Subject: Hand-propelled wheelchair that raises its user to standing

Hello,

We supply mobility equipment to rehabilitation centres and home-care dealers. Many of their clients push themselves well but can't stand. They need a hand-propelled wheelchair with a powered standing lift, so that they can work at a counter and load their legs daily. We expect to take 600 a year.

The user weighs up to 120 kg, measures up to 380 mm across the hips, and may have no strength in legs or trunk. The lift must turn the thighs through 70° from level in under 25 s, with the trunk kept upright throughout. Users will push up on the armrests, so each must bear 590 N near its front. The footrest must bear the whole user.

The electrics are 24 V and 120 W. One charge should give 20 rises and descents. The chair must charge from the unit our dealers stock: 29 V, 0.5 A, with a 5.5 x 2.1 mm plug. They also stock rear tyres in size 37-540, so please use those.

It has to pass a door 800 mm clear and fit a lift car 1,300 mm deep. Two people must get it into a van, so keep it below 42 kg. It will be used indoors and on paving, with splashes and light rain, and must stand safely on a 5° slope in any direction. We will have it tested to ISO 7176.

Letting go of the control must stop the lift, even with one electrical fault. A helper must be able to lower the user without power. Whatever holds the user up must not come open when it is lifted or leaned on.

We take it that you have what firms in this trade have: machining, casting and forging suppliers, plastics and rubber moulders, sheet and tube work, welding, coating, printing of parts, upholstery and electronics assembly.

Regards

## Design

**1. What the lift has to do**

A 120 kg user weighs 1,180 N. Seated, the weight acts about 240 mm behind the knee pivot: 1,180 × 0.24 = 283 N·m. The seat and back add about 37, so the lift needs 320 N·m. This is the worst point, because the load's lever shrinks as the seat turns up.

A harder case is a user who puts all the weight on the armrests at the start.

**2. Keeping the trunk upright through 70°**

A back fixed to the seat would pitch forward 70°. A second actuator could correct it, but the two would have to stay in step. I use a parallelogram instead. The seat rails turn on the base at the knee. A level link lies under each rail, and both are 390 mm between pivots, so the back keeps its 9° lean.

The armrests load these links most when seated. Each 590 N acts 242 mm ahead of the hip pivot, and the link is 45 mm from it: 590 × 242 / 45 = 3.2 kN. Rail and link share forks, so every pivot there is in double shear. The link is 20 x 20 x 2 tube. At its bush hole 84 mm² remain, which gives 38 MPa.

**3. One actuator and a gas spring**

Gas springs alone would need no battery. Set for 120 kg, though, they would push a 60 kg user up with about 140 N·m to spare. Two actuators at the sides would twist the seat if one lagged. One actuator in the middle avoids both.

- It gives 4,000 N on a lever of 102 mm seated and 110 mm raised, so at least 409 N·m against 320.
- Its stroke is 149 mm. At 8 mm/s that takes 19 s.
- Its worm and screw hold without current, and a ring on the rod lowers the seat by hand.
- A 700 N gas spring on a 185 mm lever adds 129 N·m when seated. It is there for the armrest case: 1,180 × 0.39 + 37 = 497 N·m, against 538 from both. A 500 N spring would bring only 501 and leave nothing for friction.

**4. Standing stable without a long base**

Raised, the user's weight lies about 430 mm ahead of the rear axle, roughly above the main castors. Fixed 203 mm castors further out, at 285 mm from the middle, would reach 817 mm across when turned sideways. That jams in the door.

So the main castors stay at 228 mm, and small outriggers come down only for standing. The leg frame hangs from horns on the seat rails, and two short links guide its foot. As the seat rises, the frame sinks and sets two 75 mm wheels on the floor 676 mm ahead of the axle. Seated, they hang about 100 mm clear. The knee band rides on this frame and so follows the cushion's front edge.

**5. Frame and wheels**

- The side frames stand 400 mm apart. That leaves 428 mm between the arm pads for 380 mm hips.
- Main tubes are 6061, 25 x 2 mm, to keep the mass down. Where a pivot crosses the keel and back posts the wall is 3 mm.
- The rear wheels take the 37-540 tyre, 610 mm over the tread. They are moulded in PA6-GF30, with rim, spokes and hub in one piece.
- If the rear wheels carry everything, each sees about 770 N, 65 mm outboard of the middle of its axle block: 50 N·m. A tube from axle to axle takes this off the side frames. The steel axle sleeve sees 50,000 / 446 = 112 MPa at the root of its spigot.

**6. Armrests and the closed ring round the user**

The arm tube is S355, 22 x 2, with a 16 mm rail welded on top. Its weakest section is at the rear pad screw: 590 × 206 mm = 122 N·m on about 800 mm³, or 152 MPa against 355. The arm lies in a cradle 70 mm ahead of its pivot and flips up 100°. A spring plunger 120 mm ahead of the pivot pins the lowered arm to its bracket. Its knob must be pulled to raise the arm, and again to let it down into the cradle. Otherwise the arm stays up on the pin, 13 mm high there and 408 × 13 / 120 = 44 mm high at the latch.

The chest bar swings on the left arm. On the right arm a keeper's jaws close over and under it with 0.4 mm play, and a spring plunger locks it. Lifting the bar therefore pulls on both arms' catches together and doesn't open the latch. A headrest, waist belt, two shoulder belts, knee band and calf strap hold the rest of the body.

**7. Electrics that stop on one fault**

Two 12 V, 2.9 Ah batteries feed a 24 V, 5 A motor. Twenty rises and descents use at most 20 × 2 × 18.7 s × 5 A = 1.04 Ah.

The up and down keys pull in relays. A third key on the pendant's back, with its own core, turns on a transistor in the motor's return. Both must be held, so a stuck key or a welded relay can't keep the lift moving. A latching stop button cuts relays and transistor. A tilt sensor on the board blocks raising beyond 5° in any direction, but never lowering.

The pendant's lead is clipped to back, seat and base, with coils that stretch as they move. Battery, actuator and pendant leads plug into the control box, each with a different pin count.

**8. Making 600 a year**

- **Aluminium frame tubes:** sawn or bent in T4, coped, vented, welded, aged where bent, then powder coated. Bends need a generous radius, 50 mm on the side tubes.
- **Plates and lugs:** laser cut. Pivot holes in welded forks are drilled in line after welding.
- **Axle blocks, castor housings, knee clamps:** sawn from extruded profiles, so each has one constant section.
- **Sleeves, spacers, bosses:** turned from bar.
- **Wheels, hoods, pendant:** injection moulded, with draft and even walls. Bearing seats are moulded to size.
- **Cushions:** poured foam with stretch covers. Belts and bands are cut flat.
- **Bought:** actuator, gas spring, batteries, bearings, bronze bushes, tyres, outrigger castors, buckles, plugs, knobs and fasteners.

**9. Assembly and service**

1. Weld and coat the base, seat, back and leg frames, and press in the bushes.
2. Pin the seat to the base, then add the back, level links and leg frame.
3. Pin in the actuator and gas spring.
4. Fit axle blocks and tube, castors, anti-tippers and wheel locks.
5. Fit board, batteries, hoods and plugs.
6. Fit footrest, seat, knee support, backrest, belts, headrest, arms, chest bar, arm catches and pendant.
7. Bolt on the rear wheels, set the locks and cycle the lift under load.

The batteries come out from above once their hood's four screws are undone. The board has four screws in its hood and four of its own. The actuator comes out on two pivot screws, but only with the seat raised. With the empty seat down, the gas spring would throw it up with 129 − 37 = 92 N·m. Raised, it still pushes with 700 × 0.084 − 13 = 46 N·m, so tie the seat first.

**10. Check against the brief**

- 120 kg through 70°: met, 409 N·m against 320 at the worst point.
- Under 25 s: met, 19 s at rated speed.
- Trunk upright: met, the lean stays at 9°.
- 590 N on each armrest: to be tested. The arm sees only 152 MPa, but its bracket hangs on two hand-tightened knobs 44 mm apart, which take up to 590 × 356 / 44 = 4.8 kN each and may slip within their holes.
- Lifting with all weight on the armrests: to be tested. 409 + 129 = 538 against 497 N·m leaves 8%, still to be tried against the friction of the pivots. The 700 N gas spring that gives this also resists lowering a light user by hand.
- Whole user on the footrest: to be tested, once the bending of its 20 mm loop tube at the footplate's screw holes is worked out.
- Hips of 380 mm: to be tested. There are 428 mm between the arm pads. The back cushion's soft wings rise between 98 and 190 mm from the middle and would press on hips this wide, so they start about 180 mm above the seat cushion. The seat cushion's 9 mm bolsters, which begin 95 mm from the middle, end under the thighs for the same reason. Both give up some side support.
- 24 V and 120 W: met, two 12 V batteries in series and 24 × 5 = 120 W at the motor.
- 20 cycles a charge: to be tested, about a third of nominal capacity.
- Charger and tyre: met, with a 5.5 x 2.1 mm socket, (29 − 0.7) / 2 = 14.2 V after the diode to charge each 12 V battery, and a 540 mm bead seat.
- 800 mm door: met, 659 mm over the hub caps and 703 mm with the castors turned sideways.
- 1,300 mm lift car: met, 1,155 mm with the rollers furthest back and the outrigger castors turned forward.
- Below 42 kg: met on paper. The target weight is 32 kg, but adding up the pieces gives nearer 37, so the first chair must be weighed.
- 5° slope: missed on paper when facing downhill or across the slope. With a standing user's centre of mass about 1 m up, facing downhill shifts the weight 87 mm, to 517 mm ahead of the axle. The main castors stand at 420 mm, so little or nothing stays on the locked rear wheels and the chair can roll. The castors need brakes that the user can set from the seat. The outriggers land only near the end of the lift, so tipping must be worked out for all of it, and they may have to land earlier. On a steeper slope the board's tilt sensor blocks raising. Facing uphill, 430 − 87 = 343 mm remain before the chair tips, and sideways 206 − 87 = 119 mm, but across the slope its front can swing downhill until the castors have brakes.
- Splashes: to be tested. The control box has a gasket. The pendant's 2 mm rim is too narrow for one, so a bead of neutral silicone seals its halves, its screws and the lead's grommet when it is closed. The battery hood has no seal at its foot and needs none there: the terminals are at the top, clear of any water that creeps in below, and the open joint helps to let charging gas out. The fuse holder, gland and vent plug in its roof do need sealing washers like the control box's.
- Stop on release, and on one fault: met by the circuit, to be proved on the first board.
- Lowering without power: to be tested. The actuator has a ring for it, but the effort is unproven, both with a 120 kg user and with a light one against the gas spring.
- Support stays shut: to be tested. With the latch alone, the armrests could swing up with the chest bar and leave only the belts, so each has its own catch. Lifting with 590 N at the front of each pad puts 590 × 356 / 120 = 1.75 kN on the catch's 6 mm pin. Its load lies 3.35 mm from its guide: 1,750 × 3.35 / 21 = 280 MPa, against 340 for C45. Leaning forward on the bar presses the arms into their cradles. The knee band and waist belt close with hook-and-loop tape, whose hold under a sagging user, worn and wet, must still be worked out and tested. The catches are one more step in every transfer. If both arms are left up on their pins, the bar still closes but can be lifted, so both must be seen to lie in their cradles before the user is raised. A look isn't enough: switches in the cradles must block raising until both arms are down.
- ISO 7176: to be tested.

Three more trade-offs remain. The back doesn't slide to follow the user's skin, so clothing may ride up and skin be dragged, which can cause sores. The slip must be measured, and the back may need a slide. The moulded wheel has sharp corners where the spokes meet the rim, which need a fatigue test. The mould must round them first, as a wheel breaking there would drop the user. The board draws a little current until the stop button is pressed, so that button is also the storage switch.

**11. A chair that can still roll**

The model below doesn't have the castor brakes, the rest of the slope work, the rounded wheel, the cradle switches or the battery hood's washers yet. All five hold up its release.

design.py (build123d, millimetres) builds the pieces and their assembly, and ends with product, the parts list, where each made piece names the folder of its shop programs. Its other words: bodies: what moves as one, the first standing still; joins: how the copies of a body hold; joints: a tree, each at 0 in the pose drawn; stops: copies that meet at the end of a range; loops: pins that close a linkage; rolls: how it runs on the floor; cables: drawn only; order: each copy with the way it comes from, and how far; show: about six seconds of the product at work; along: threaded on before the wire is fixed; seat: steadied by a rider; carries: the load of its use; yearly: how many are made in a year; spec: the ratings, loads, sizes and flows of such a product; drives: what moves each axis; tools: tool points with their payload. Part 1 of 4:

FILE: design.py
"""Hand-propelled wheelchair with a powered standing lift, raised.

x points to the user's left, y backward, z up; the origin is on the floor under the rear axle.
"""
import math
from collections import defaultdict
from contextlib import contextmanager
from functools import cache

from build123d import *


X, Y, Z = Vector(1, 0, 0), Vector(0, 1, 0), Vector(0, 0, 1)
SIDES = {-1: "right", 1: "left"}


def polar(radius, angle):
    return Vector(radius * math.cos(math.radians(angle)), radius * math.sin(math.radians(angle)))


def bearing_of(v):
    return math.degrees(math.atan2(v.Y, v.X))


def turned(v, angle):
    return Vector(v).rotate(Axis.Z, angle)


def at(x, side_view):
    """The point at x whose place in the side view is (y, z)."""
    return Vector(x, *tuple(side_view)[:2])


# ---------------------------------------------------------------- stock and standard sizes
TUBE, MID_TUBE, SMALL_TUBE, STRUT_TUBE, WALL = 25, 22, 20, 18, 2
THICK_WALL = 3  # back posts and keel, which a pivot crosses
BEND_R = 50
COPE_STOP = 5  # a coped tube ends this far from the axis of the tube that it meets
PLATE = 5
M4_CLEAR, M4_SINK, M6_CLEAR, M8_CLEAR, VENT = 4.5, 9, 6.6, 8.4, 4
RIVET_HOLE, RIVET_CLEAR, RIVET_NUT, RIVET_NUT_FLANGE = 4.9, 5, 9, 1.5  # an ISO 15977 blind rivet of 4.8 goes into its hole freely, and fills it when set
PIN, PIN_PLAY, PIVOT_HOLE = 12, 0.05, 8.2  # each pivot turns on a steel sleeve that an M8 screw clamps
FORK_PLAY = 0.3  # lets a sleeve into its coated fork; the screw draws the cheeks in
PIN_L = {"Pivot sleeve": TUBE, "Fork sleeve": TUBE - FORK_PLAY, "Bar sleeve": 22.2, "Link sleeve": 11}
BUSH_D, BUSH_L, BUSH_FLANGE_D, BUSH_FLANGE = 15, 10, 18, 2
PIVOT_SPACER = 5.5
CLINCH_SHANK, SMALL_CLINCH_SHANK, LARGE_CLINCH_SHANK, STANDOFF_SHANK = 8.7, 5.4, 10.5, 4.2
SPACER_D, BOSS_L, WASHER_T, LEAD_IN, SEAT_LEAD_IN = 14, 10, 1.6, 0.3, 0.5
BORED_GRIP, MOULDED_GRIP, PLUG_GRIP, SOFT_GRIP = 0.02, 0.08, 0.08, 0.025  # press fits on the diameter; rubber and foam by their share of it
BEARINGS = {"6001": (12, 17.1, 28, 8), "608": (8, 12.5, 22, 7)}  # bore, inner ring, outside, width
SPACER_OVER = 0.4  # a spacer between two bearings is so much longer than their shoulders are apart, so the bolt never clamps through the balls

# ---------------------------------------------------------------- lift linkage, in the side view
FRAME_X = 200  # side frames, seat rails, back posts and leg tubes
FRAME_IN, FRAME_OUT = FRAME_X - TUBE / 2, FRAME_X + TUBE / 2
LIFT, BACK_LEAN, LEG_LEAN, ARM_RISE = 70, 9, 15, 2
SEAT_LENGTH, SEAT_NOSE = 390, 20  # the hip's pivot lies behind the side guard
LEVEL_OFFSET = Vector(50, -45)  # from the seat's pivots to the level link's
KNEE_PIVOT, BACK_FOOT = Vector(-450, 490), Vector(-233, 982)
HIP_PIVOT = KNEE_PIVOT + polar(SEAT_LENGTH, LIFT)
LEVEL_FOOT, LEVEL_HEAD = KNEE_PIVOT + LEVEL_OFFSET, HIP_PIVOT + LEVEL_OFFSET
HANGER_AT, GUIDE_HEAD, GUIDE_L, GUIDE_DROP = Vector(-472, 429), Vector(-440, 305), 55, 40
GUIDE_FOOT = GUIDE_HEAD - polar(GUIDE_L, GUIDE_DROP)
ACTUATOR_FOOT, ACTUATOR_LUG = Vector(-178, 187), Vector(128, -25)  # on the base and on the seat
GAS_LUG, GAS_X = Vector(190, -30), -30
ACTUATOR_HEAD, GAS_HEAD = (KNEE_PIVOT + turned(lug, LIFT) for lug in (ACTUATOR_LUG, GAS_LUG))
ACTUATOR_LENGTH = (ACTUATOR_HEAD - ACTUATOR_FOOT).length
STROKE = ACTUATOR_LENGTH - (KNEE_PIVOT + ACTUATOR_LUG - ACTUATOR_FOOT).length
EYE_WIDTH = 24

# ---------------------------------------------------------------- seat
RAIL_W, RAIL_H, RAIL_WALL, RAIL_OVER = 20, 30, 2.5, 14
HORN_L, HORN_LEAN = 50, 25  # the leg frame hangs beside the cushion's upper front edge, so the knee band moves with that edge as the seat rises
LEG_PIVOT = KNEE_PIVOT + turned(Y * RAIL_H / 2 + polar(HORN_L, 90 + HORN_LEAN), LIFT)
LINK_BOX, LEG_LINK_T = 20, 8
LIFT_BAR_W, LIFT_BAR_Y, BOX_WALL = 40, 90, 4
SEAT_BAR_Y = (250, 345)
PAN_T, PAN_Y, PAN_RIVET_Y = 2, (22, 412), (45, 225, 342)
PAN_SLOT, PAN_SLOT_Y, PAN_SLOT_PITCH, PAN_SLOTS = (26, 106), 175, 48, 7  # under the thighs
SEAT_EDGE = [(0, 2), (70, 2), (130, 3), (176, 14), (198, 52), (202, 130), (202, 260), (199, 338), (178, 376), (110, 408), (0, 424)]
SEAT_FOAM, SEAT_BOLSTER, COVER_T = 48, 9, 1.5
SEAM_RING, SEAM_DRAW = 3, 1.4  # the seam round a cover's side: the ring of the loft that it follows, and how far it draws the cloth in
GUARD_SPACER_L, GUARD_T, GUARD_SCREW_Y, GUARD_SCREW_Z = 24, 3, (302, 328, 354), -5
GUARD_X = FRAME_X + RAIL_W / 2 + RIVET_NUT_FLANGE + GUARD_SPACER_L
GUARD_EDGE = [(244, -28, 10), (282, -94, -62), (330, -108, -30), (368, -163, 6), (397, -196, 5), (417, -196, 5), (497, -52, 4), (463, 30, 44), (448, 50, 36), (250, 6, 20)]
GUARD_PAD_EDGE = [(250, 13, 17), (482, 36, 22), (450, 54, 37)]
GUARD_PAD_T = 12
GUARD_HOLE, GUARD_HOLES = 6.5, [Vector(410, -186), Vector(390, -175), Vector(484, 34)]  # spare holes, closed by plugs

# ---------------------------------------------------------------- base
BUFFER_D, BUFFER_H, BUFFER_Y = 20, 10, -35  # under the level link's rear end
FRONT_Y, REAR_Y, FRONT_FOOT_Z, LOWER_RAIL_Z, HOOP_Z = -400, 50, 220, 263, 150
TOP_Z = LEVEL_FOOT.Y - LINK_BOX / 2 - BUFFER_H - TUBE / 2
FRONT_BAR_Z, REAR_BAR_Z = 318, 222
HOOP_FRONT_Y, HOOP_REAR_Y, HOOP_R = -290, 232, 110
KEEL_LEAN, BEAM, BEAM_Y = 10, 35, -160
GAS_FOOT = Vector(FRONT_Y, FRONT_BAR_Z) + polar(115, KEEL_LEAN - 90)
GAS_LENGTH = (GAS_HEAD - GAS_FOOT).length
GAS_STROKE = GAS_LENGTH - (KNEE_PIVOT + GAS_LUG - GAS_FOOT).length
TIPPER_LOCK_Y, ROLLER_AT, ROLLER_D, ROLLER_W = 207, Vector(298, 58), 45, 21

# ---------------------------------------------------------------- wheels
WHEEL_D, TYRE_W, WHEEL_X, AXLE_Z = 610, 35, 280, 305  # ISO 5775 tyre 37-540
RIM_IN, RIM_SEAT, RIM_OUT, RIM_W, WHEEL_WALL = 253, 270, 276, 29, 3.6
RIM_GAP, WELL_W, WELL_DEPTH, WELL_CORNER = 20, 15, 4.5, 4
RIM_FLOOR, RIM_BAND, RIM_RIBS, RIM_RIB_T = 4.5, 3, 36, 2.2  # the shallow well lies on a ribbed box, open inboard, to bear the tyre's 4.5 bar
HUB_IN, HUB_OUT, HUB_D = -25, 38, 36
SPOKE_ROWS = [(0, 46, 32), (45, 33, 29), (100, 25, 23), (170, 19, 16), (225, 18, 11), (246, 21, 9), (264, 26, 6)]  # radius, half width, height
RIB_Y, RIB_T, RIB_DEPTH = 10, 2.9, (17, 9.5)  # two behind each spoke; their depth at the hub and at the rim
HUB_CORNER, RIB_CORNER, NARROW_CORNER = WHEEL_WALL / 2, 1.5, 1.2  # inside radii: where the ribs meet the hub, between them, and in the narrow rooms
FLUTE_R, FLUTE_REACH = 4, 13.6  # flutes in the hub's bore core it out behind each rib
HANDRIM_R, HANDRIM_Z, HANDRIM_SEAT, HANDRIM_POSTS, POST_D, POST_L = 246, 38, 10, 6, 12, 22
HANDRIM_ARC, HANDRIM_WALL = 359.9, 1.5  # its ends are butt welded
VALVE_ANGLE, VALVE_D = 25, 8
TYRE_SIPES, CASTOR_SIPES, SIPE_DEPTH, SIPE_ANGLE = 108, 45, 1.8, 38  # notches round each shoulder of a tyre
AXLE_BLOCK_X, AXLE_BLOCK_H, AXLE_BOLT_Z, SLEEVE_D, SLEEVE_BORE = (5, 24), 52, (-16, 16), 18, 12.1
AXLE_TUBE_WALL, SPIGOT_L, SPIGOT_PLAY, AXLE_THREAD = 3.5, 35, 0.1, 26  # a tube from axle to axle takes the wheels' overhang off the frame
CASTOR_D, CASTOR_W, CASTOR_RIM_R, CASTOR_HUB_W, TRAIL = 203, 32, 79, 36, 22
CASTOR_WEB, CASTOR_RIB_Z, CASTOR_CORNER = 3, 12, 1.5  # the hub's web, its ribs' height from the middle, and the radius in the corners of boss, ribs and rim
STEM_AT, HOUSING_Z, HOUSING_H, HOUSING_D, CASTOR_BOLT_Z = Vector(28, -42), 232, 76, 40, (242, 286)  # from the front upright
HOUSING_FACE, HOUSING_BORE, UPPER_SEAT, STEM_COLLAR = 23, 24, 24, 3
WELD_RELIEF_D, WELD_RELIEF_Y = 25, 12  # clears the lower rail's weld
INSERT_D, INSERT_BORE, INSERT_L = TUBE - 2 * WALL - 0.2, 12, 84  # fills the upright's foot under the castor's screws
STEM_RING_D = 17  # steel, and as wide as the bearing's inner ring
FORK_GAP, FORK_W, FORK_R, FORK_TOP = 50, 36, 10, HOUSING_Z - STEM_COLLAR
OUTRIGGER_AT, OUTRIGGER_Z, OUTRIGGER_KNEE_Z, OUTRIGGER_R = Vector(285, -690), 122, 264, 80
SMALL_WHEEL_D, SMALL_WHEEL_W, SMALL_TRAIL = 75, 22, 14

# ---------------------------------------------------------------- wheel lock, in the side view, released
LOCK_T, LOCK_PLAY, LOCK_PIN, LOCK_THREAD, LOCK_SHOULDER = 6, 0.2, 8, 6, 7
LOCK_BOLT_Y, LOCK_SETTING = (-290, -235), 5  # the lock slides so far each way, to be set against the tyre
LOCK_BOSS_D, LOCK_BOSS_L, LOCK_BOLT_L = 20, 25, 25
LOCK_X = FRAME_OUT + LOCK_BOSS_L
LEVER_PIVOT, SHOE_PIVOT = Vector(-318, 412), Vector(-288, 376)
LEVER_L, LEVER_RISE, LEVER_BALL = 104, 62, 21  # it stands a finger's width clear of the tyre, the seat rail and the side guard
CRANK, CRANK_ANGLE, LOCK_THROW = 18, 214, 62
ARM_EYE, SHOE_AT, SHOE_D, SHOE_L = Vector(-31, 4), Vector(-28, -31), 16, 50  # from the shoe's pivot
CRANK_PIN, ARM_PIN = LEVER_PIVOT + polar(CRANK, CRANK_ANGLE), SHOE_PIVOT + ARM_EYE

# ---------------------------------------------------------------- leg frame, from a point on the hangers' axis, along and square to its tubes
HANGER_X, HANGER_Z = FRAME_IN - PLATE - TUBE / 2, (-205, -28)
LEG_Y, LEG_Z, LEG_BAR_Z = -46, (-315, -8), -50
LEG_BOW, LEG_BOW_R = Vector(120, 55, -20), 44  # the cross tube bows back under the seat, clear of the calves
KNEE_Y, KNEE_POST_Z, KNEE_BAND_Z = -94, (-90, 106), (-44, 62)
KNEE_SEAM_X, KNEE_BELLY, KNEE_SLANTS, KNEE_LOOP_R, KNEE_TAPE = 50, 30, (35, 60), 20, (290, 100)  # the slants of the band's front and rear layer, from the posts
CLAMP_Z, CLAMP_H, CLAMP_X, CLAMP_GAP, CLAMP_BOLT_Z, CLAMP_KNOB_Y = -66, 40, (-11, 20), 2, (-10, 10), -4
OUTRIGGER_ROOT_Z, STRUT_ROOT_Z, STRUT_END_Z = -119, -222, 156
FOOT_Z, FOOT_TOP_Z, FOOT_R, FOOT_LOCK_Z, FOOT_STEP = -415, -112, 45, -150, 19
FOOT_ARM_X, FOOT_ARM_L, TOE_Y, FOOTPLATE_T, FOOT_SCREW_X = 145, 86, -60, 4, 85
CALF_Z, CALF_TOP_Z, CALF_SEAM_X, CALF_TAPE = (-312, -236), -208, -92, (70, 100)
CALF_WINDOW, CALF_WINDOW_AT = (20, 18), (172, -254)
STRAP_T, TAPE_T = 2, 2  # webbing, and closed hook-and-loop tape

# ---------------------------------------------------------------- back, from the foot of its cushion, along and square to its posts
POST_PATH = [(0, -90), (0, 335), (203, 301)]
HINGE_BOLT_Z, BACK_BAR_Z, BOARD_SCREW_Z, BOARD_T = (-76, -34), (160, 230), (114, 258), 3
BOARD_WINDOW, BOARD_WINDOWS = (70, 56), [(x, z) for z in (110, 195) for x in (-129, -43, 43, 129)] + [(-43, 280), (43, 280)]
BOARD_SLOT, BOARD_SLOTS = (70, 36), [(x, z) for z in (48, 344) for x in (-43, 43)]
GRIP_L, GRIP_D = 115, 31
BACK_EDGE = [(0, 2), (80, 2), (132, 7), (174, 29), (201, 66), (209, 120), (209, 200), (207, 268), (188, 313), (148, 334), (120, 362), (96, 392), (52, 402), (0, 403)]
BACK_FOAM, BACK_WING = 48, 66
STEM_Y, GUIDE_Z, STEM_Z, STEM_LOCK_Z, STEM_HEAD_H = 75, (205, 330), (130, 460), 310, 32
STEM_RISES = range(-20, 121, 20)  # the headrest's heights
HEAD_BACK_Y, HEAD_WIDTH, HEAD_DEPTH = 20, 97, 200  # from above, the middle of the pad is half an ellipse
HEAD_T, HEAD_LINK_T, HEAD_BAR_Y, HEAD_BAR_Z = 26, 4, 41, (505, 595)
KNUCKLES, TOOTHED_T = (Vector(STEM_Y, 478), Vector(45, 545)), 1  # slackened, the two set the headrest's reach and tilt
CORE_T, CORE_PLAN, TEMPLE_Z, NECK_Z = 4, [(16, 24), (54, -8), (83, -66)], (597, 617), (478, 498)  # the headrest's core
TEMPLE_TIP, TEMPLE_TIP_ANGLE, NECK_TIP = Vector(58, 581), -78, 26  # along the core's last flats
ARM_GAP, ARM_PLAY, EYE_D, BRACKET_T = 1.5, 0.25, 25, 6
ARM_Z, ARM_KNOB_Z, ARM_X = 118, (41, 85), FRAME_OUT + PLATE + BRACKET_T + ARM_GAP + MID_TUBE / 2
ARM_HOLE_Z = range(-3, 86, 22)  # the knobs set the armrests at three heights
POST_FLAT_T, POST_FLAT_Z = 3, (-15, 98)  # welded before and behind each post, they make it square where the armrest is clamped
POST_SEAT = TUBE / 2 + POST_FLAT_T
ARM_NOSE = 15
ARM_RAIL_Y, ARM_RAIL_D, ARM_RAIL_WALL, ARM_SCREW_Y = (-272, -36), 16, 1.5, (-150, -356)  # the rail runs back past the cradle
ARM_PAD_Y, ARM_PAD_W, ARM_PAD_T = (-384, -64), 44, 22
ARM_FLIP, ARM_PIN_D, ARM_STOP_REACH, CRADLE_Y, CRADLE_T, CRADLE_Z = 100, 14, 22, -70, 8, (-36, -7)
ARM_CATCH_Y = -120  # here a plunger pins the lowered armrest to its bracket, so that it can't rise with the chest bar
BAR_Y, LATCH_Y, BAR_KINK_X, BAR_OVER, ROLL_X, ROLL_D = -436, -408, -150, 18, (-120, 205), 40
ROLL_WALL = 9.3  # stretched over the bar
BAR_WALL = 1.5
BAR_Z, BAR_SWING, LATCH_STROKE = 29, 234, 8
KEEPER_BOLT_Y, KEEPER_PLAY = (-392, -372), 0.4
BELT_X, BELT_W, BELT_SCREW_Z, BELT_PATH = 138, 48, 265, [(-94, -20), (-94, 38), (-125, 96), (-117, 228), (-54, 333)]
BELT_TOP_Z, BELT_TAIL_Y, BELT_TAIL_Z, BELT_FOLD = 338, 14, (0, 255), 220  # the spare length hangs behind the backrest
BUCKLE_UP, BUCKLE_SLOTS, SLOT_L = 30, (-13, 56), 12  # along the belt
WAIST_Y, WAIST_X, WAIST_TOP_Z, WAIST_TAPE_X, WAIST_TAPE_W = -96, 190, 27, (-105, 175), 75
WAIST_TAIL_Y, WAIST_TAIL = -14, 175  # the spare length of each half lies under the backrest
CAM_FOOT, CAM_Y = 2, (22, 46)  # cam buckle: its foot's thickness, and where it grips, from its screw

# ---------------------------------------------------------------- electrics
TRAY_X, TRAY_W, TRAY_T, TRAY_LIP = (-178, 144), 104, 3, 18
TRAY_Y, TRAY_Z = REAR_Y + 12, REAR_BAR_Z + TUBE / 2 + TRAY_T
HOOD_WALL, HOOD_FLANGE, HOOD_SCREW_Y, HOOD_HOLE, DRAFT = 2.5, 48, 43, 4.8, 1
HOOD_CORNER = 1.3  # inside radius under the roof and on the flanges
BATTERY_HOOD, BATTERY_HOOD_X = (198, 72, 124), -76
CONTROL_HOOD, CONTROL_HOOD_X = (112, 74, 68), 84
BATTERY, BATTERY_X, MAT_T = (79, 56, 100), (-52, 27), 3  # 12 V 2.9 Ah blocks
FUSE_AT, GLAND_AT, GAS_VENT_AT, PANEL_HOLE = (82, -15), (82, 15), (-70, 0), 12.5
SOCKET_D, SOCKET_AT, JACK_AT = 16, {"Battery": (-34, 12), "Pendant": (-34, -14), "Actuator": (0, -14)}, (34, 12)
STOP_AT, SOUND_VENT_AT = (32, -14), (0, 14)  # the stop button, and a membrane that lets the buzzer be heard
GASKET_T, GASKET_SQUEEZED, HOOD_FOOT_D = 3, 2, 8  # the control hood's feet limit the squeeze
PANEL_SEALS, SEAL_T, SEAL_SQUEEZED = {8: 13, 12: 17, SOCKET_D: 20}, 1, 0.8  # flat rubber under each part on the control hood: outside diameter by thread
CONTROL_ROOF = CONTROL_HOOD[2] + SEAL_SQUEEZED
CONTROL_BOARD, CONTROL_HOLES, STANDOFF, PCB_T = (100, 62), (92, 54), 8, 1.6
PENDANT_Y, PENDANT_TILT, PENDANT_T, PENDANT_WALL, PENDANT_PILOT, PENDANT_LEAD_Y = -296, 12, 10, 2, 2.3, -67.5
PENDANT_EDGE = [(-10, -88, 10), (10, -88, 10), (18, -20, 8), (17, 20, 8), (-17, 20, 8), (-18, -20, 8)]
BUTTON_Y, BUTTON_D, PENDANT_SCREW_Y, PENDANT_SEAT = (4, -26), 15, (20, -60), 5.4
ENABLE_Y = -42  # a third key, on the back, which the forefinger holds while the thumb presses up or down
PENDANT_BOARD = (30, 96, -23)  # width, length, middle
CLIP_T, CLIP_W, CLIP_REACH, CLIP_R, CLIP_WRAP = 0.6, 20, 27, 2.5, 20

# ---------------------------------------------------------------- frames of the moving groups
SEAT = Pos(at(0, KNEE_PIVOT)) * Rot(LIFT, 0, 0)
BACK = Pos(at(0, BACK_FOOT)) * Rot(-BACK_LEAN, 0, 0)
LEG = Pos(at(0, HANGER_AT)) * Rot(-LEG_LEAN, 0, 0)
ARM = BACK * Pos(0, 0, ARM_Z) * Rot(-ARM_RISE, 0, 0)


def point(frame, *p):
    return (frame * Pos(*p)).position


def way(frame, v):
    return point(frame, v) - frame.position


FOOT = Pos(point(LEG, 0, LEG_Y, FOOT_Z))


# ================================================================ features that many pieces share
def outline(circles):
    """The face inside a belt round circles (x, y, radius), anticlockwise. A negative radius is a hollow corner."""
    discs = [(Vector(x, y), r) for x, y, r in circles]
    normals = [bearing_of(b - a) - math.degrees(math.acos((ra - rb) / (b - a).length)) for (a, ra), (b, rb) in zip(discs, discs[1:] + discs[:1])]
    edges = []
    for k, (centre, r) in enumerate(discs):
        arrive, leave, (after, r_after) = normals[k - 1], normals[k], discs[(k + 1) % len(discs)]
        wrap = (leave - arrive) % 360 if r > 0 else -((arrive - leave) % 360)
        if r:
            edges.append(Edge.make_three_point_arc(*(centre + polar(r, arrive + wrap * f) for f in (0, 0.5, 1))))
        edges.append(Edge.make_line(centre + polar(r, leave), after + polar(r_after, leave)))
    return Face(Wire(edges))


def disc(centre, radius):
    return (centre.X, centre.Y, radius)


def both_sides(half):
    """A row of points, followed by its mirror image."""
    return half + [(-x, y) for x, y in reversed(half) if x]


def drill(d, centre, along, length=60):
    """Takes a round hole out of the part being built, half its length to each side of centre."""
    with Locations(Plane(Vector(centre), z_dir=along)):
        Cylinder(d / 2, length, mode=Mode.SUBTRACT)


def rod(d, start, along, length, mode=Mode.ADD):
    with Locations(Plane(Vector(start), z_dir=along)):
        Cylinder(d / 2, length, align=(Align.CENTER, Align.CENTER, Align.MIN), mode=mode)


def lathe(profile, mode=Mode.ADD):
    """Revolves corners (radius, z) about z."""
    revolve(Face(Wire.make_polygon([(r, 0, z) for r, z in profile])), Axis.Z, mode=mode)


def straight_tube(d, along, start, end, wall=WALL):
    with BuildSketch(Plane(along * start, z_dir=along)) as section:
        Circle(d / 2)
        Circle(d / 2 - wall, mode=Mode.SUBTRACT)
    extrude(section.sketch, end - start)


def box_tube(width, height, wall, plane, start, end):
    with BuildSketch(plane.offset(start)) as section:
        Rectangle(width, height)
        Rectangle(width - 2 * wall, height - 2 * wall, mode=Mode.SUBTRACT)
    extrude(section.sketch, end - start)


def bent_tube(d, corners, radius, wall=WALL):
    with BuildLine() as centre_line:
        FilletPolyline(*corners, radius=radius)
    with BuildSketch(Plane(corners[0], z_dir=corners[1] - corners[0])) as section:
        Circle(d / 2)
        Circle(d / 2 - wall, mode=Mode.SUBTRACT)
    sweep(section.sketch, centre_line.line)


def cross_tube(d, along, span, host_d, host_along):
    """A tube between two others whose axes are span apart, coped to both."""
    straight_tube(d, along, COPE_STOP - span / 2, span / 2 - COPE_STOP)
    for s in SIDES:
        drill(host_d, along * (s * span / 2), host_along)


def side_plate(circles, thickness, holes=()):
    """A flat plate in the side view, with holes (centre, diameter)."""
    extrude(Plane.YZ * outline(circles), thickness / 2, both=True)
    for centre, d in holes:
        drill(d, at(0, centre), X)


def walk(run, thickness):
    """A folded strip is (start, heading, steps): lengths in turn with (angle, inside radius). Gives each step's start, heading and step."""
    here, heading, steps = run
    for step in steps:
        yield here, heading, step
        if isinstance(step, tuple):
            arm = math.copysign(step[1] + thickness / 2, step[0])
            here, heading = here + polar(arm, heading + 90) - polar(arm, heading + 90 + step[0]), heading + step[0]
        else:
            here += polar(step, heading)


def run_through(corners, radius, thickness):
    legs = [Vector(b) - Vector(a) for a, b in zip(corners, corners[1:])]
    turns = [(bearing_of(b) - bearing_of(a) + 180) % 360 - 180 for a, b in zip(legs, legs[1:])]
    cuts = [0, *((radius + thickness / 2) * math.tan(math.radians(abs(t) / 2)) for t in turns), 0]
    steps = [step for k, leg in enumerate(legs) for step in (leg.length - cuts[k] - cuts[k + 1], *[(t, radius) for t in turns[k:k + 1]])]
    return Vector(corners[0]), bearing_of(legs[0]), steps


def folded(run, thickness, plane, low, high, panels=None):
    """A strip folded along run in plane, from low to high across it. panels: outlines (along, across) added to its flats, by step."""
    for k, (here, heading, step) in enumerate(walk(run, thickness)):
        across = Plane(here + Z * (low + high) / 2, x_dir=Z, z_dir=polar(1, heading))
        section = plane.location * (across * Face.make_rect(high - low, thickness))
        if isinstance(step, tuple):
            centre = here + polar(math.copysign(step[1] + thickness / 2, step[0]), heading + 90)
            revolve(section, Axis(plane.from_local_coords(centre), plane.z_dir * math.copysign(1, step[0])), abs(step[0]))
        else:
            extrude(section, step, dir=way(plane.location, polar(1, heading)))
        if panels and k in panels:
            extrude(plane.location * (Plane(here, x_dir=polar(1, heading), z_dir=polar(1, heading - 90)) * panels[k]), thickness / 2, both=True)


def ease(value, start, end):
    t = min(max((value - start) / (end - start), 0), 1)
    return t * t * (3 - 2 * t)


def upholstery(edge, height, rim, under=0.0, spots=44, rings=24):
    """A soft pad on z = 0, lofted through evenly spaced rings from its edge to its seam, and on to its crown. under: the same shape so far beneath its skin."""
    curve = Edge.make_spline([Vector(p) for p in edge], periodic=True)
    box = curve.bounding_box()
    middle, half = box.center(), box.size / 2

    def spot(p, rise, inward):
        inset = rim * (0.85 * (1 - math.cos(rise)) + 0.15 * math.sin(rise))
        x, y = (centre + (value - centre) * (1 - inset / size) * (1 - inward) for value, centre, size in ((p.X, middle.X, half.X), (p.Y, middle.Y, half.Y)))
        return Vector(x, y, height(x, y) * math.sin(rise))

    stations = [(math.radians(a), 0) for a in range(0, 90, 6)] + [(math.pi / 2, k / 28) for k in range(25)]
    ribs = [Wire.make_polygon([spot(curve @ (k / spots), *station) for station in stations], close=False) for k in range(spots)]
    rows = list(zip(*(rib.positions([j / rings for j in range(rings + 1)]) for rib in ribs)))
    rows[-1] = [Vector(p.X, p.Y, height(middle.X, middle.Y)) for p in rows[-1]]
    if under:
        normal = lambda j, k: (rows[j][(k + 1) % spots] - rows[j][k - 1]).cross(rows[j + 1][k] - rows[max(j - 1, 0)][k]).normalized()
        rows = [[p - (Z if j == rings else normal(j, k)) * under for k, p in enumerate(row)] for j, row in enumerate(rows)]
    rows[0] = [Vector(p.X, p.Y, 0) for p in rows[0]]
    seam = rows[SEAM_RING]
    rows[SEAM_RING] = [p + Z.cross(seam[(k + 1) % spots] - seam[k - 1]).normalized() * SEAM_DRAW for k, p in enumerate(seam)]
    wires = [Wire([Edge.make_spline(list(row), periodic=True, parameters=list(range(spots + 1)))]) for row in rows]
    panels = [Shell.make_loft(part).face() for part in (wires[:SEAM_RING + 1], wires[SEAM_RING:])]
    return Solid(Shell([Face(wires[0]), *panels, Face(wires[-1])]))


def ring(outside, bore, length):
    with BuildPart() as part:
        lathe([(bore / 2, 0), (outside / 2, 0), (outside / 2, length), (bore / 2, length)])
    return part.part


def turned_ring(outside, bore, length):
    """Its upper end has a lead-in, inside and outside."""
    with BuildPart() as part:
        lathe([(bore / 2, 0), (outside / 2, 0), (outside / 2, length), (bore / 2, length)])
        chamfer(part.faces().sort_by(Axis.Z)[-1].edges(), LEAD_IN)
    return part.part


def make_pivot_spacer():
    return turned_ring(16, PIVOT_HOLE, PIVOT_SPACER)


def make_pivot_sleeve():
    return turned_ring(PIN - PIN_PLAY, PIVOT_HOLE, PIN_L["Pivot sleeve"])


def make_fork_sleeve():
    return turned_ring(PIN - PIN_PLAY, PIVOT_HOLE, PIN_L["Fork sleeve"])


def make_bar_sleeve():
    return turned_ring(PIN - PIN_PLAY, PIVOT_HOLE, PIN_L["Bar sleeve"])


def make_link_sleeve():
    return turned_ring(PIN - PIN_PLAY, PIVOT_HOLE, PIN_L["Link sleeve"])


def make_guard_spacer():
    return turned_ring(SPACER_D, M6_CLEAR, GUARD_SPACER_L)


def make_nut_boss():
    """Tapped M6 and welded on behind a knob or a lever, so that one hand works it"""
    return ring(POST_D, 6, BOSS_L)


# ================================================================ base frame
SIDE_PATH = [Vector(0, FRONT_Y, FRONT_FOOT_Z), Vector(0, FRONT_Y, TOP_Z), Vector(0, REAR_Y, TOP_Z), Vector(0, REAR_Y, HOOP_Z + COPE_STOP)]
HOOP_PATH = [Vector(-FRAME_X, HOOP_REAR_Y), Vector(-FRAME_X, HOOP_FRONT_Y), Vector(FRAME_X, HOOP_FRONT_Y), Vector(FRAME_X, HOOP_REAR_Y)]
KEEL_TOP = Vector(FRONT_Y, FRONT_BAR_Z)
KEEL_PATH = [at(0, KEEL_TOP + polar(COPE_STOP, KEEL_LEAN - 90)), at(0, KEEL_TOP + polar((FRONT_BAR_Z - HOOP_Z) / math.cos(math.radians(KEEL_LEAN)), KEEL_LEAN - 90)),
             Vector(0, HOOP_FRONT_Y - COPE_STOP, HOOP_Z)]
TIPPER_DROP = 78
TIPPER_PATH = [Vector(0, TIPPER_LOCK_Y - 70, HOOP_Z), at(0, ROLLER_AT - polar((HOOP_Z - ROLLER_AT.Y) / math.sin(math.radians(TIPPER_DROP)), -TIPPER_DROP)),
               at(0, ROLLER_AT + polar(16, -TIPPER_DROP))]
INNER_SPAN = 2 * (FRAME_IN - PLATE)
TRAY_RUN = (Vector(-TRAY_W / 2 - 1.5 * TRAY_T, -TRAY_LIP - 2 * TRAY_T), 90, [TRAY_LIP, (-90, TRAY_T), TRAY_W, (-90, TRAY_T), TRAY_LIP])
HOOD_SCREWS = {hood: [(s * (hood[0] / 2 - 16), t * HOOD_SCREW_Y) for s in SIDES for t in SIDES] for hood in (BATTERY_HOOD, CONTROL_HOOD)}
BOARD_HOLES = [(s * CONTROL_HOLES[0] / 2, t * CONTROL_HOLES[1] / 2) for s in SIDES for t in SIDES]


def make_side_tube():
    with BuildPart() as part:
        bent_tube(TUBE, SIDE_PATH, BEND_R)
        drill(TUBE, (0, REAR_Y, HOOP_Z), Y)
        for z in CASTOR_BOLT_Z:
            drill(M8_CLEAR, (0, FRONT_Y, z), X)
        for z in AXLE_BOLT_Z:
            drill(M6_CLEAR, (0, REAR_Y, AXLE_Z + z), X)
        drill(M6_CLEAR, (0, BUFFER_Y, TOP_Z), Z)
    return part.part


def make_upright_insert():
    """Welded into the side tube's foot, so that the castor's screws can be drawn tight."""
    with BuildPart() as part:
        add(turned_ring(INSERT_D, INSERT_BORE, INSERT_L))
        for z in CASTOR_BOLT_Z:
            drill(M8_CLEAR, (0, 0, z - FRONT_FOOT_Z), X)
    return part.part


def make_lock_boss():
    """Coped and welded to the side tube, and tapped M8 for the wheel lock. Origin: the tube's axis."""
    with BuildPart() as part:
        lathe([(4, COPE_STOP), (LOCK_BOSS_D / 2, COPE_STOP), (LOCK_BOSS_D / 2, LOCK_X - FRAME_X), (4, LOCK_X - FRAME_X)])
        drill(TUBE, (0, 0, 0), X)
    return part.part


def make_lower_rail():
    with BuildPart() as part:
        cross_tube(TUBE, Y, REAR_Y - FRONT_Y, TUBE, Z)
        rod(VENT, (0, (REAR_Y - FRONT_Y) / 4, 0), -Z, TUBE, Mode.SUBTRACT)  # vent, behind the gusset
    return part.part


def make_rear_bar():
    with BuildPart() as part:
        cross_tube(TUBE, X, 2 * FRAME_X, TUBE, Z)
        rod(VENT, (0, 0, 0), -Z, TUBE, Mode.SUBTRACT)  # vent
    return part.part


def make_front_bar():
    with BuildPart() as part:
        straight_tube(TUBE, X, -INNER_SPAN / 2, INNER_SPAN / 2)
        rod(VENT, (0, 0, 0), at(0, polar(1, KEEL_LEAN - 90)), TUBE, Mode.SUBTRACT)  # vents into the keel
    return part.part


def make_hoop():
    with BuildPart() as part:
        bent_tube(TUBE, HOOP_PATH, HOOP_R)
        for s in SIDES:
            drill(M6_CLEAR, (s * FRAME_X, TIPPER_LOCK_Y, 0), X)
    return part.part


def make_keel():
    with BuildPart() as part:
        bent_tube(TUBE, KEEL_PATH, BEND_R, THICK_WALL)
        drill(TUBE, at(0, KEEL_TOP), X)
        drill(TUBE, (0, HOOP_FRONT_Y, HOOP_Z), X)
        drill(PIN, at(0, GAS_FOOT), X)
    return part.part


def make_beam():
    with BuildPart() as part:
        box_tube(BEAM, BEAM, BOX_WALL, Plane.YZ, -INNER_SPAN / 2, INNER_SPAN / 2)
        rod(VENT, (0, 0, 0), -Z, BEAM, Mode.SUBTRACT)  # vent
    return part.part


def make_gusset():
    """Ties the actuator's beam to the lower rail and the hoop. Origin: the beam's axis."""
    top = LOWER_RAIL_Z - HOOP_Z
    with BuildPart() as part:
        side_plate([(-BEAM / 2, -BEAM / 2, 5), (BEAM / 2, -BEAM / 2, 5), (BEAM / 2, top + 1, 5), (-170, top + 1, 5), (-170, top - 14, 5), (-40, 22, -20)], PLATE, [(Vector(-105, top - 24), 8)])
    return part.part


def make_beam_lug():
    eye, half = ACTUATOR_FOOT - Vector(BEAM_Y, HOOP_Z), BEAM / 2
    with BuildPart() as part:
        side_plate([disc(eye, 14), (-half - 10, -8, 4), (-half, -12, 0), (-half, half, 0), (half - 2, half, 0), (half - 2, half + 5, 0)], PLATE, [(eye, PIVOT_HOLE)])
    return part.part


def make_pivot_plate():
    """Two on each side make the fork for the seat rail and the level link. Origin: the seat's pivot."""
    corner = Vector(FRONT_Y, TOP_Z) - KNEE_PIVOT
    with BuildPart() as part:
        side_plate([(0, 0, 14), (12, -52, -24), disc(corner + Vector(1, -52), 9), disc(corner + Vector(32, -4), 7), disc(LEVEL_OFFSET + Vector(6, 4), 16)], PLATE,
                   [(Vector(), PIVOT_HOLE), (LEVEL_OFFSET, PIVOT_HOLE)])
    return part.part


def make_link_lug():
    """Carries the leg link and the front bar, and is the seat of the castor's nuts. Origin: the link's pivot."""
    nuts = [Vector(FRONT_Y, z) - GUIDE_HEAD for z in CASTOR_BOLT_Z]
    with BuildPart() as part:
        side_plate([(0, 0, 14), (8, -40, -20), disc(nuts[0], 11), disc(KEEL_TOP - GUIDE_HEAD, 18)], PLATE, [(Vector(), PIVOT_HOLE), *((p, M8_CLEAR) for p in nuts)])
    return part.part


def make_tray():
    """Origin: the middle line of its top face."""
    with BuildPart() as part:
        folded(TRAY_RUN, TRAY_T, Plane.YZ, *TRAY_X)
        for hood, x0 in ((BATTERY_HOOD, BATTERY_HOOD_X), (CONTROL_HOOD, CONTROL_HOOD_X)):
            for x, y in HOOD_SCREWS[hood]:
                drill(SMALL_CLINCH_SHANK, (x0 + x, y, 0), Z, 4 * TRAY_T)
        for x, y in BOARD_HOLES:
            drill(STANDOFF_SHANK, (CONTROL_HOOD_X + x, y, 0), Z, 4 * TRAY_T)
    return part.part


def make_anti_tipper():
    with BuildPart() as part:
        bent_tube(SMALL_TUBE, TIPPER_PATH, 2 * SMALL_TUBE)
        for k in range(3):
            drill(M6_CLEAR, (0, TIPPER_LOCK_Y - k * FOOT_STEP, HOOP_Z), X)
        drill(PIVOT_HOLE, at(0, ROLLER_AT), X)
    return part.part


# ================================================================ rear wheels
def axle_block_section():
    """From above, about the rear upright: a saddle, and a lug that reaches forward to the axle."""
    inner, outer = AXLE_BLOCK_X
    with BuildSketch() as section:
        add(outline([(inner + 2, -REAR_Y - 15, 2), (outer - 4, -REAR_Y - 13, 4), (outer - 4, 13, 4), (inner + 2, 15, 2)]))
        Circle(TUBE / 2, mode=Mode.SUBTRACT)
        with Locations(((inner + outer) / 2, -REAR_Y / 2)):
            RectangleRounded(outer - inner - 8, 18, 4, mode=Mode.SUBTRACT)  # hollow
    return section.face()


def make_axle_block():
    with BuildPart() as part:
        extrude(axle_block_section(), AXLE_BLOCK_H / 2, both=True)
        drill(SLEEVE_D, (0, -REAR_Y, 0), X)
        for z in AXLE_BOLT_Z:
            drill(M6_CLEAR, (0, 0, z), X)
    return part.part


SLEEVE_SHANK, SLEEVE_OUT = AXLE_BLOCK_X[1] - AXLE_BLOCK_X[0], WHEEL_X + HUB_IN - FRAME_X - AXLE_BLOCK_X[1]
SLEEVE_END = -SLEEVE_SHANK - SPIGOT_L
SPIGOT_R, SHANK_R = (SLEEVE_D - SPIGOT_PLAY) / 2, SLEEVE_D / 2 + 0.025
SLEEVE_OUTSIDE = [(SPIGOT_R - 0.5, SLEEVE_END), (SPIGOT_R, SLEEVE_END + 1), (SPIGOT_R, -SLEEVE_SHANK), (SHANK_R, -SLEEVE_SHANK + 1), (SHANK_R, 0), (10.5, 0), (10.5, SLEEVE_OUT - 5),
                  (8, SLEEVE_OUT - 2), (8, SLEEVE_OUT)]


def make_axle_sleeve():
    """Pressed 0.05 tight into the axle block; its nose bears on the bearing's inner ring, and its spigot is tapped M12 for the axle."""
    with BuildPart() as part:
        lathe([*SLEEVE_OUTSIDE, (SLEEVE_BORE / 2, SLEEVE_OUT), (SLEEVE_BORE / 2, SLEEVE_END + AXLE_THREAD), (6, SLEEVE_END + AXLE_THREAD), (6, SLEEVE_END)])
    return part.part


def make_axle_tube():
    reach = FRAME_X + AXLE_BLOCK_X[0] - 1
    with BuildPart() as part:
        straight_tube(SLEEVE_D + 2 * AXLE_TUBE_WALL, X, -reach, reach, AXLE_TUBE_WALL)
    return part.part


def make_hub_spacer():
    return turned_ring(16, 12.2, HUB_OUT - HUB_IN - 2 * BEARINGS["6001"][3] + SPACER_OVER)


def spoke(under=0.0, reach=RIM_OUT):
    """One third of the star of spokes, along x, or the room beneath it."""
    sections = []
    for r, half, height in SPOKE_ROWS:
        w, h = half - under, height - under
        crown = Edge.make_spline([(r, -w, 0), (r, -0.72 * w, 0.62 * h), (r, 0, h), (r, 0.72 * w, 0.62 * h), (r, w, 0)], parameters=[0, 1, 2.4, 3.8, 4.8])
        sections.append(Wire([crown, Edge.make_line((r, w, 0), (r, -w, 0))]))
    sector = Face(Wire.make_polygon([(0, 0), polar(120, -60), (reach, -60), (reach, 60), polar(120, 60)]))
    return Solid.make_loft(sections) & Solid.extrude(sector, Z * 60)


WELL_R, RIM_LIP = RIM_SEAT - WELL_DEPTH, RIM_GAP / 2
BEAD = [(RIM_SEAT, RIM_LIP - 1), (RIM_SEAT + 0.3, RIM_LIP - 0.4), (RIM_SEAT + 1, RIM_LIP - 0.1), (RIM_OUT, RIM_LIP + 0.2)]


def rim_well():
    """What two slides form: a round-cornered well between the beads' seats, and the flanges' inner faces."""
    side = [(WELL_R, WELL_W / 2), (RIM_SEAT - 0.3, WELL_W / 2 + 0.5), *BEAD, (RIM_OUT + 180, RIM_W / 2)]
    section = Face(Wire.make_polygon([(r, 0, z) for r, z in side + [(r, -z) for r, z in reversed(side)]]))
    return Solid.revolve(section.fillet_2d(WELL_CORNER, section.vertices().group_by(Axis.X)[0]), 360, Axis.Z)


def rim_pockets():
    """The room under the well, open inboard and divided by ribs."""
    inner, outer, mouth, end, pitch = RIM_IN + RIM_BAND, WELL_R - RIM_FLOOR, -RIM_W / 2, WELL_W / 2, 360 / RIM_RIBS
    rib = Solid.extrude(Face(Wire.make_polygon([(RIM_IN, y, z) for y, z in both_sides([(RIM_RIB_T / 2, end), (RIM_RIB_T / 2 - 0.25, mouth)])])), X * (WELL_R - RIM_IN))
    with BuildPart() as pocket:
        revolve(Face(Wire.make_polygon([(inner, 0, mouth), (outer + 0.2, 0, mouth), (outer, 0, end), (inner + 0.2, 0, end)])), Axis.Z, pitch)
        add([rib, Rot(0, 0, pitch) * rib], mode=Mode.SUBTRACT)
        fillet(pocket.edges().filter_by_position(Axis.Z, mouth + 1, end + 1), NARROW_CORNER)
    return [Rot(0, 0, k * pitch) * pocket.part.solid() for k in range(RIM_RIBS)]


@cache
def spoke_ribs():
    """The hub's barrel and the ribs that run into it. They reach from the spokes' crowns through their open backs, and take side loads."""
    start, end, top = HUB_D / 2 - 6, RIM_IN + 2, SPOKE_ROWS[0][2]
    with BuildPart() as ribs:
        for s in SIDES:
            rib = Solid.extrude_taper(Face.make_rect(end - start, RIB_T, Plane(((start + end) / 2, s * RIB_Y, top), x_dir=X, z_dir=-Z)), -Z * (top + RIB_DEPTH[0]), 0.5)
            with PolarLocations(0, 3):
                add(rib)
        lathe([(0, -RIB_DEPTH[0]), (end + 1, -RIB_DEPTH[1]), (end + 1, -top), (0, -top)], Mode.SUBTRACT)
        lathe([(0, HUB_IN), (HUB_D / 2 - 0.5, HUB_IN), (HUB_D / 2 + 0.1, top), (0, top)])
        fillet([edge for edge in ribs.edges(Select.NEW) if edge.length > top], HUB_CORNER)
    return ribs.part

def spoke_channels():
    """The three rooms that the ribs leave under one spoke, rounded at the ribs' roots and at the hub."""
    ribs = spoke_ribs()
    with BuildPart() as hollow:
        add(spoke(WHEEL_WALL, RIM_IN - 2))
        add(ribs, mode=Mode.SUBTRACT)
    roots = lambda room: [e for e in room.edges() if min(v.Z for v in e.vertices()) > 1 and e.center().X < RIM_IN - 3]
    return [room.fillet(radius, roots(room)) for room, radius in zip(hollow.solids().sort_by(Axis.Y), (NARROW_CORNER, RIB_CORNER, NARROW_CORNER))]


@cache
def wheel_rooms():
    """What the core forms on the inboard side: the hollows of the spokes, of the handrim's bosses and of the rim."""
    channels, pockets = spoke_channels(), rim_pockets()
    with BuildPart() as rooms:
        with PolarLocations(0, 3):
            add(channels)
        with PolarLocations(HANDRIM_R, HANDRIM_POSTS):
            Cone(6.3, 6, HANDRIM_SEAT - 4, align=(Align.CENTER, Align.CENTER, Align.MIN))
        add(pockets)
    return rooms.part


@cache
def wheel_moulding():
    """z points outboard; the mould parts at z = 0."""
    rooms, seat_r, seat = wheel_rooms(), (BEARINGS["6001"][2] - MOULDED_GRIP) / 2, BEARINGS["6001"][3]
    ribs = split(spoke_ribs(), Plane.XY, Keep.BOTTOM)
    with BuildPart() as part:
        flank = [(RIM_IN + 0.3, 7), (RIM_IN + 3.5, 10.5), (RIM_SEAT - 5, 11), (RIM_SEAT - 2.4, RIM_W / 2 - 0.4), (RIM_OUT - 2, RIM_W / 2), (RIM_OUT, RIM_W / 2 - 0.2)]
        lathe([(RIM_IN, 0), *flank, *((r, -z) for r, z in reversed(flank))])
        add(rim_well(), mode=Mode.SUBTRACT)
        with PolarLocations(0, 3):
            add(spoke())
        boss = Solid.extrude_taper(outline([(HANDRIM_R, 0, 9.5), (RIM_IN + 1, 0, 7)]), Z * HANDRIM_SEAT, 2)
        with PolarLocations(0, HANDRIM_POSTS):
            add(boss)
        lathe([(0, HUB_OUT / 2), (HUB_D / 2 + 0.2, HUB_OUT / 2), (HUB_D / 2, HUB_OUT), (0, HUB_OUT)])
        add(rooms, mode=Mode.SUBTRACT)
        add(ribs)
        lathe([(0, HUB_IN), (seat_r + SEAT_LEAD_IN, HUB_IN), (seat_r, HUB_IN + SEAT_LEAD_IN), (seat_r, HUB_IN + seat), (seat_r - 1, HUB_IN + seat), (seat_r - 1.4, 0), (seat_r - 1, HUB_OUT - seat), (seat_r, HUB_OUT - seat),
               (seat_r, HUB_OUT - SEAT_LEAD_IN), (seat_r + SEAT_LEAD_IN, HUB_OUT), (0, HUB_OUT)], Mode.SUBTRACT)
        for s in SIDES:
            with PolarLocations(FLUTE_REACH - FLUTE_R, 3, s * math.degrees(math.asin(RIB_Y / (HUB_D / 2)))):
                Cone(FLUTE_R - 0.3, FLUTE_R, HUB_OUT - seat, align=(Align.CENTER, Align.CENTER, Align.MIN), mode=Mode.SUBTRACT)
        with PolarLocations(HANDRIM_R, HANDRIM_POSTS):
            Cylinder(M6_CLEAR / 2, 30, mode=Mode.SUBTRACT)
    return part.part


def make_rear_wheel():
    moulding = wheel_moulding()
    with BuildPart() as part:
        add(moulding)
        drill(VALVE_D, polar(WELL_R - RIM_FLOOR, VALVE_ANGLE), polar(1, VALVE_ANGLE), 20)
    return part.part


def make_handrim():
    with BuildPart() as part:
        with BuildSketch(Plane.XZ):
            with Locations((HANDRIM_R, 0)):
                Circle(SMALL_TUBE / 2)
                Circle(SMALL_TUBE / 2 - HANDRIM_WALL, mode=Mode.SUBTRACT)
        revolve(axis=Axis.Z, revolution_arc=HANDRIM_ARC)
        for k in range(HANDRIM_POSTS):
            rod(POST_D, polar(HANDRIM_R, (k + 0.5) * 360 / HANDRIM_POSTS), -Z, SMALL_TUBE, Mode.SUBTRACT)
    return part.part


def make_handrim_post():
    """Tapped M6 right through."""
    return ring(POST_D - 0.1, 6, POST_L)


# ================================================================ castors
def housing_section(hand):
    """From above, about the front upright: a saddle that wedges on the tube both ways, a web and the barrel round the stem."""
    with BuildSketch() as section:
        add(outline([(10.5, 11, 2), (7, -22, 2), disc(STEM_AT, HOUSING_D / 2), (HOUSING_FACE + 8, -14, -8), (HOUSING_FACE - 2, 11, 2)]))
        Circle(TUBE / 2, mode=Mode.SUBTRACT)
        with Locations(STEM_AT):
            Circle(HOUSING_BORE / 2, mode=Mode.SUBTRACT)
    return section.face() if hand > 0 else section.face().mirror(Plane.YZ)


def castor_housing(hand):
    stem, (_, _, outside, width) = Vector(hand * STEM_AT.X, STEM_AT.Y), BEARINGS["6001"]
    section = housing_section(hand)
    with BuildPart() as part:
        extrude(section, HOUSING_H, dir=Z)
        for mouth, inward, depth in ((stem, Z, width), (stem + Z * HOUSING_H, -Z, UPPER_SEAT + width)):
            rod(outside - BORED_GRIP, mouth, inward, depth, Mode.SUBTRACT)
        chamfer([e for e in part.edges().filter_by(GeomType.CIRCLE) if e.is_closed and e.radius > HOUSING_BORE / 2 + 1 and round(e.center().Z) in (0, HOUSING_H)], LEAD_IN)
        for z in CASTOR_BOLT_Z:
            drill(M8_CLEAR, (0, 0, z - HOUSING_Z), X)
        drill(WELD_RELIEF_D, (0, WELD_RELIEF_Y, LOWER_RAIL_Z - HOUSING_Z), X)
    return part.part


def make_left_castor_housing():
    return castor_housing(1)


def make_right_castor_housing():
    return castor_housing(-1)


STEM_SPACER_L = HOUSING_H - UPPER_SEAT - 2 * BEARINGS["6001"][3] + SPACER_OVER
CASTOR_STACK = CASTOR_HUB_W + SPACER_OVER  # over the wheel's two bearings
FORK_DROP = FORK_TOP - CASTOR_D / 2
FORK_FLANGE = 15
FORK_NECK = PLATE + FORK_R + FORK_FLANGE
FORK_RUN = (Vector(-(FORK_GAP + PLATE) / 2, -FORK_NECK), 90, [FORK_FLANGE, (-90, FORK_R), FORK_GAP - 2 * FORK_R, (-90, FORK_R), FORK_FLANGE])
FORK_PLANE = Plane(origin=(0, 0, 0), x_dir=-X, z_dir=Y)


def make_stem_spacer():
    return turned_ring(STEM_RING_D, 12.2, STEM_SPACER_L)


def make_stem_collar():
    return turned_ring(STEM_RING_D, 12.2, STEM_COLLAR)


def make_fork_crown():
    """Origin: its top face, on the stem's axis."""
    with BuildPart() as part:
        folded(FORK_RUN, PLATE, FORK_PLANE, -FORK_W / 2, FORK_W / 2)
        drill(12.2, (0, 0, 0), Z, 4 * PLATE)
    return part.part


def make_fork_leg():
    """The wheel trails toward +y. Butt welded to the crown, because a brake can't fold so deep a U"""
    rake = math.degrees(math.atan2(TRAIL, FORK_DROP - FORK_NECK))
    along = lambda length: Vector(TRAIL, -FORK_DROP) + polar(length, rake - 90)
    with BuildPart() as part:
        side_plate([(FORK_W / 2, -FORK_NECK, 0), (-FORK_W / 2, -FORK_NECK, 0), disc(along(50), 13)], PLATE, [(along(length), M8_CLEAR) for length in (0, 25, 50)])
        extrude(Plane.YZ * outline([disc(along(-22), 4), disc(along(-78), 5)]), PLATE, both=True, mode=Mode.SUBTRACT)
    return part.part


def make_castor_hub():
    half, (_, _, outside, width), web = CASTOR_HUB_W / 2, BEARINGS["608"], CASTOR_WEB / 2
    seat_r = (outside - MOULDED_GRIP) / 2
    side = [(outside / 2 - 1.2, 0), (outside / 2 - 1, half - width), (seat_r, half - width), (seat_r, half - SEAT_LEAD_IN), (seat_r + SEAT_LEAD_IN, half), (outside / 2 + 3, half), (outside / 2 + 3.2, web),
            (CASTOR_RIM_R - 6.6, web), (CASTOR_RIM_R - 6.4, 13), (CASTOR_RIM_R - 3.8, 13), (CASTOR_RIM_R - 3.4, 2.5), (CASTOR_RIM_R - 1.5, 0)]
    with BuildPart() as part:
        lathe(side + [(r, -z) for r, z in reversed(side[1:-1])])
        for s in SIDES:
            rib = Solid.extrude_taper(Face.make_rect(CASTOR_RIM_R - 19, 3, Plane((CASTOR_RIM_R / 2 + 3.5, 0, s * web), x_dir=X, z_dir=Z * s)), Z * (s * (CASTOR_RIB_Z - web)), 1.5)
            with PolarLocations(0, 5, start_angle=36):
                add(rib)
        webs = [face for face in part.faces().filter_by(Plane.XY) if math.isclose(abs(face.center().Z), web)]
        feet = [v for face in webs for v in face.vertices()]
        fillet([e for e in part.edges() if any(v in feet for v in e.vertices())], CASTOR_CORNER)
        with PolarLocations(50, 5):
            Cone(14, 14.3, web, align=(Align.CENTER, Align.CENTER, Align.MIN), mode=Mode.SUBTRACT)
            Cone(14.3, 14, web, align=(Align.CENTER, Align.CENTER, Align.MAX), mode=Mode.SUBTRACT)
    return part.part


def make_castor_spacer():
    return turned_ring(12, 8.2, CASTOR_STACK - 2 * BEARINGS["608"][3])


def make_fork_spacer():
    return turned_ring(12, 8.2, (FORK_GAP - FORK_PLAY - CASTOR_STACK) / 2)


# ================================================================ wheel lock
def make_lock_plate():
    """Origin: the lever's pivot. The tail of the crank's screw runs in the curved slot, whose ends stop the lever."""
    front, rear = (Vector(y, TOP_Z) - LEVER_PIVOT for y in LOCK_BOLT_Y)
    shoe = SHOE_PIVOT - LEVER_PIVOT
    with BuildPart() as part:
        side_plate([(0, 0, 11), (-14, -10, 10), (2, -18, 10), (13, -32, -5), disc(shoe, 10), (60, -26, -15), disc(rear + X * LOCK_SETTING, 10)], LOCK_T, [(Vector(), LOCK_THREAD), (shoe, LOCK_THREAD)])
        with BuildSketch(Plane.YZ):
            slot_end = math.degrees(0.15 / CRANK)
            SlotArc(Edge.make_circle(CRANK, start_angle=CRANK_ANGLE + slot_end, end_angle=CRANK_ANGLE + LOCK_THROW - slot_end), LOCK_THREAD + 0.3)
            with Locations(front, rear):
                SlotCenterToCenter(2 * LOCK_SETTING, M8_CLEAR)
        extrude(amount=LOCK_T, both=True, mode=Mode.SUBTRACT)
    return part.part


def make_lock_lever():
    crank = polar(CRANK, CRANK_ANGLE)
    with BuildPart() as part:
        side_plate([disc(crank, 8), (0, 0, 11)], LOCK_T)
        side_plate([(0, 0, 6), disc(polar(LEVER_L, LEVER_RISE), 6)], LOCK_T, [(Vector(), LOCK_PIN), (crank, LOCK_THREAD)])
    return part.part


def make_lock_link():
    with BuildPart() as part:
        side_plate([(0, 0, 8.5), disc(ARM_PIN - CRANK_PIN, 8.5)], LOCK_T, [(Vector(), LOCK_PIN), (ARM_PIN - CRANK_PIN, LOCK_PIN)])
    return part.part


def make_shoe_arm():
    with BuildPart() as part:
        side_plate([(0, 0, 10), disc(ARM_EYE, 8), disc(SHOE_AT, 9)], LOCK_T, [(Vector(), LOCK_PIN), (ARM_EYE, LOCK_THREAD), (SHOE_AT, M6_CLEAR)])
    return part.part


SHOE_THREAD = 12
SHOE_PROFILE = [(3, 0), (SHOE_D / 2, 0), (SHOE_D / 2, SHOE_L - 1), (SHOE_D / 2 - 1, SHOE_L), (0, SHOE_L), (0, SHOE_THREAD + 6.5), (2.5, SHOE_THREAD + 5), (2.5, SHOE_THREAD), (3, SHOE_THREAD)]


def make_lock_shoe():
    with BuildPart() as part:
        lathe(SHOE_PROFILE)
    return part.part


# ================================================================ seat
SEAT_SPAN = 2 * FRAME_X - RAIL_W
PAN_RIVETS = [(s * FRAME_X, y) for s in SIDES for y in PAN_RIVET_Y]


def side_rail(hand):
    with BuildPart() as part:
        box_tube(RAIL_H, RAIL_W, RAIL_WALL, Plane.ZX, -SEAT_NOSE, SEAT_LENGTH + RAIL_OVER)
        for y in (0, SEAT_LENGTH):
            drill(BUSH_D, (0, y, 0), X)
        for y in GUARD_SCREW_Y:
            rod(RIVET_NUT, (0, y, GUARD_SCREW_Z), X * hand, RAIL_W, Mode.SUBTRACT)
        for y in PAN_RIVET_Y:
            rod(RIVET_HOLE, (0, y, 0), Z, RAIL_H, Mode.SUBTRACT)
    return part.part


def make_left_seat_rail():
    return side_rail(1)


def make_right_seat_rail():
    return side_rail(-1)


def make_rail_horn():
    """Mitred and welded on the rail over the seat's pivot; the leg frame hangs from its eye."""
    with BuildPart() as part:
        box_tube(RAIL_W, RAIL_H, RAIL_WALL, Plane.XY, -RAIL_H, HORN_L + RAIL_OVER)
        split(bisect_by=Plane((0, 0, 0), z_dir=at(0, polar(1, 90 - HORN_LEAN))))
        drill(BUSH_D, (0, 0, HORN_L), X)
    return part.part


def make_lift_bar():
    with BuildPart() as part:
        box_tube(LIFT_BAR_W, RAIL_H, BOX_WALL, Plane.YZ, -SEAT_SPAN / 2, SEAT_SPAN / 2)
        rod(VENT, (SEAT_SPAN / 4, 0, 0), -Z, RAIL_H, Mode.SUBTRACT)  # vent
    return part.part


def make_seat_bar():
    with BuildPart() as part:
        box_tube(RAIL_W, RAIL_H, WALL, Plane.YZ, -SEAT_SPAN / 2, SEAT_SPAN / 2)
        rod(VENT, (SEAT_SPAN / 4, 0, 0), -Z, RAIL_H, Mode.SUBTRACT)  # vent
    return part.part
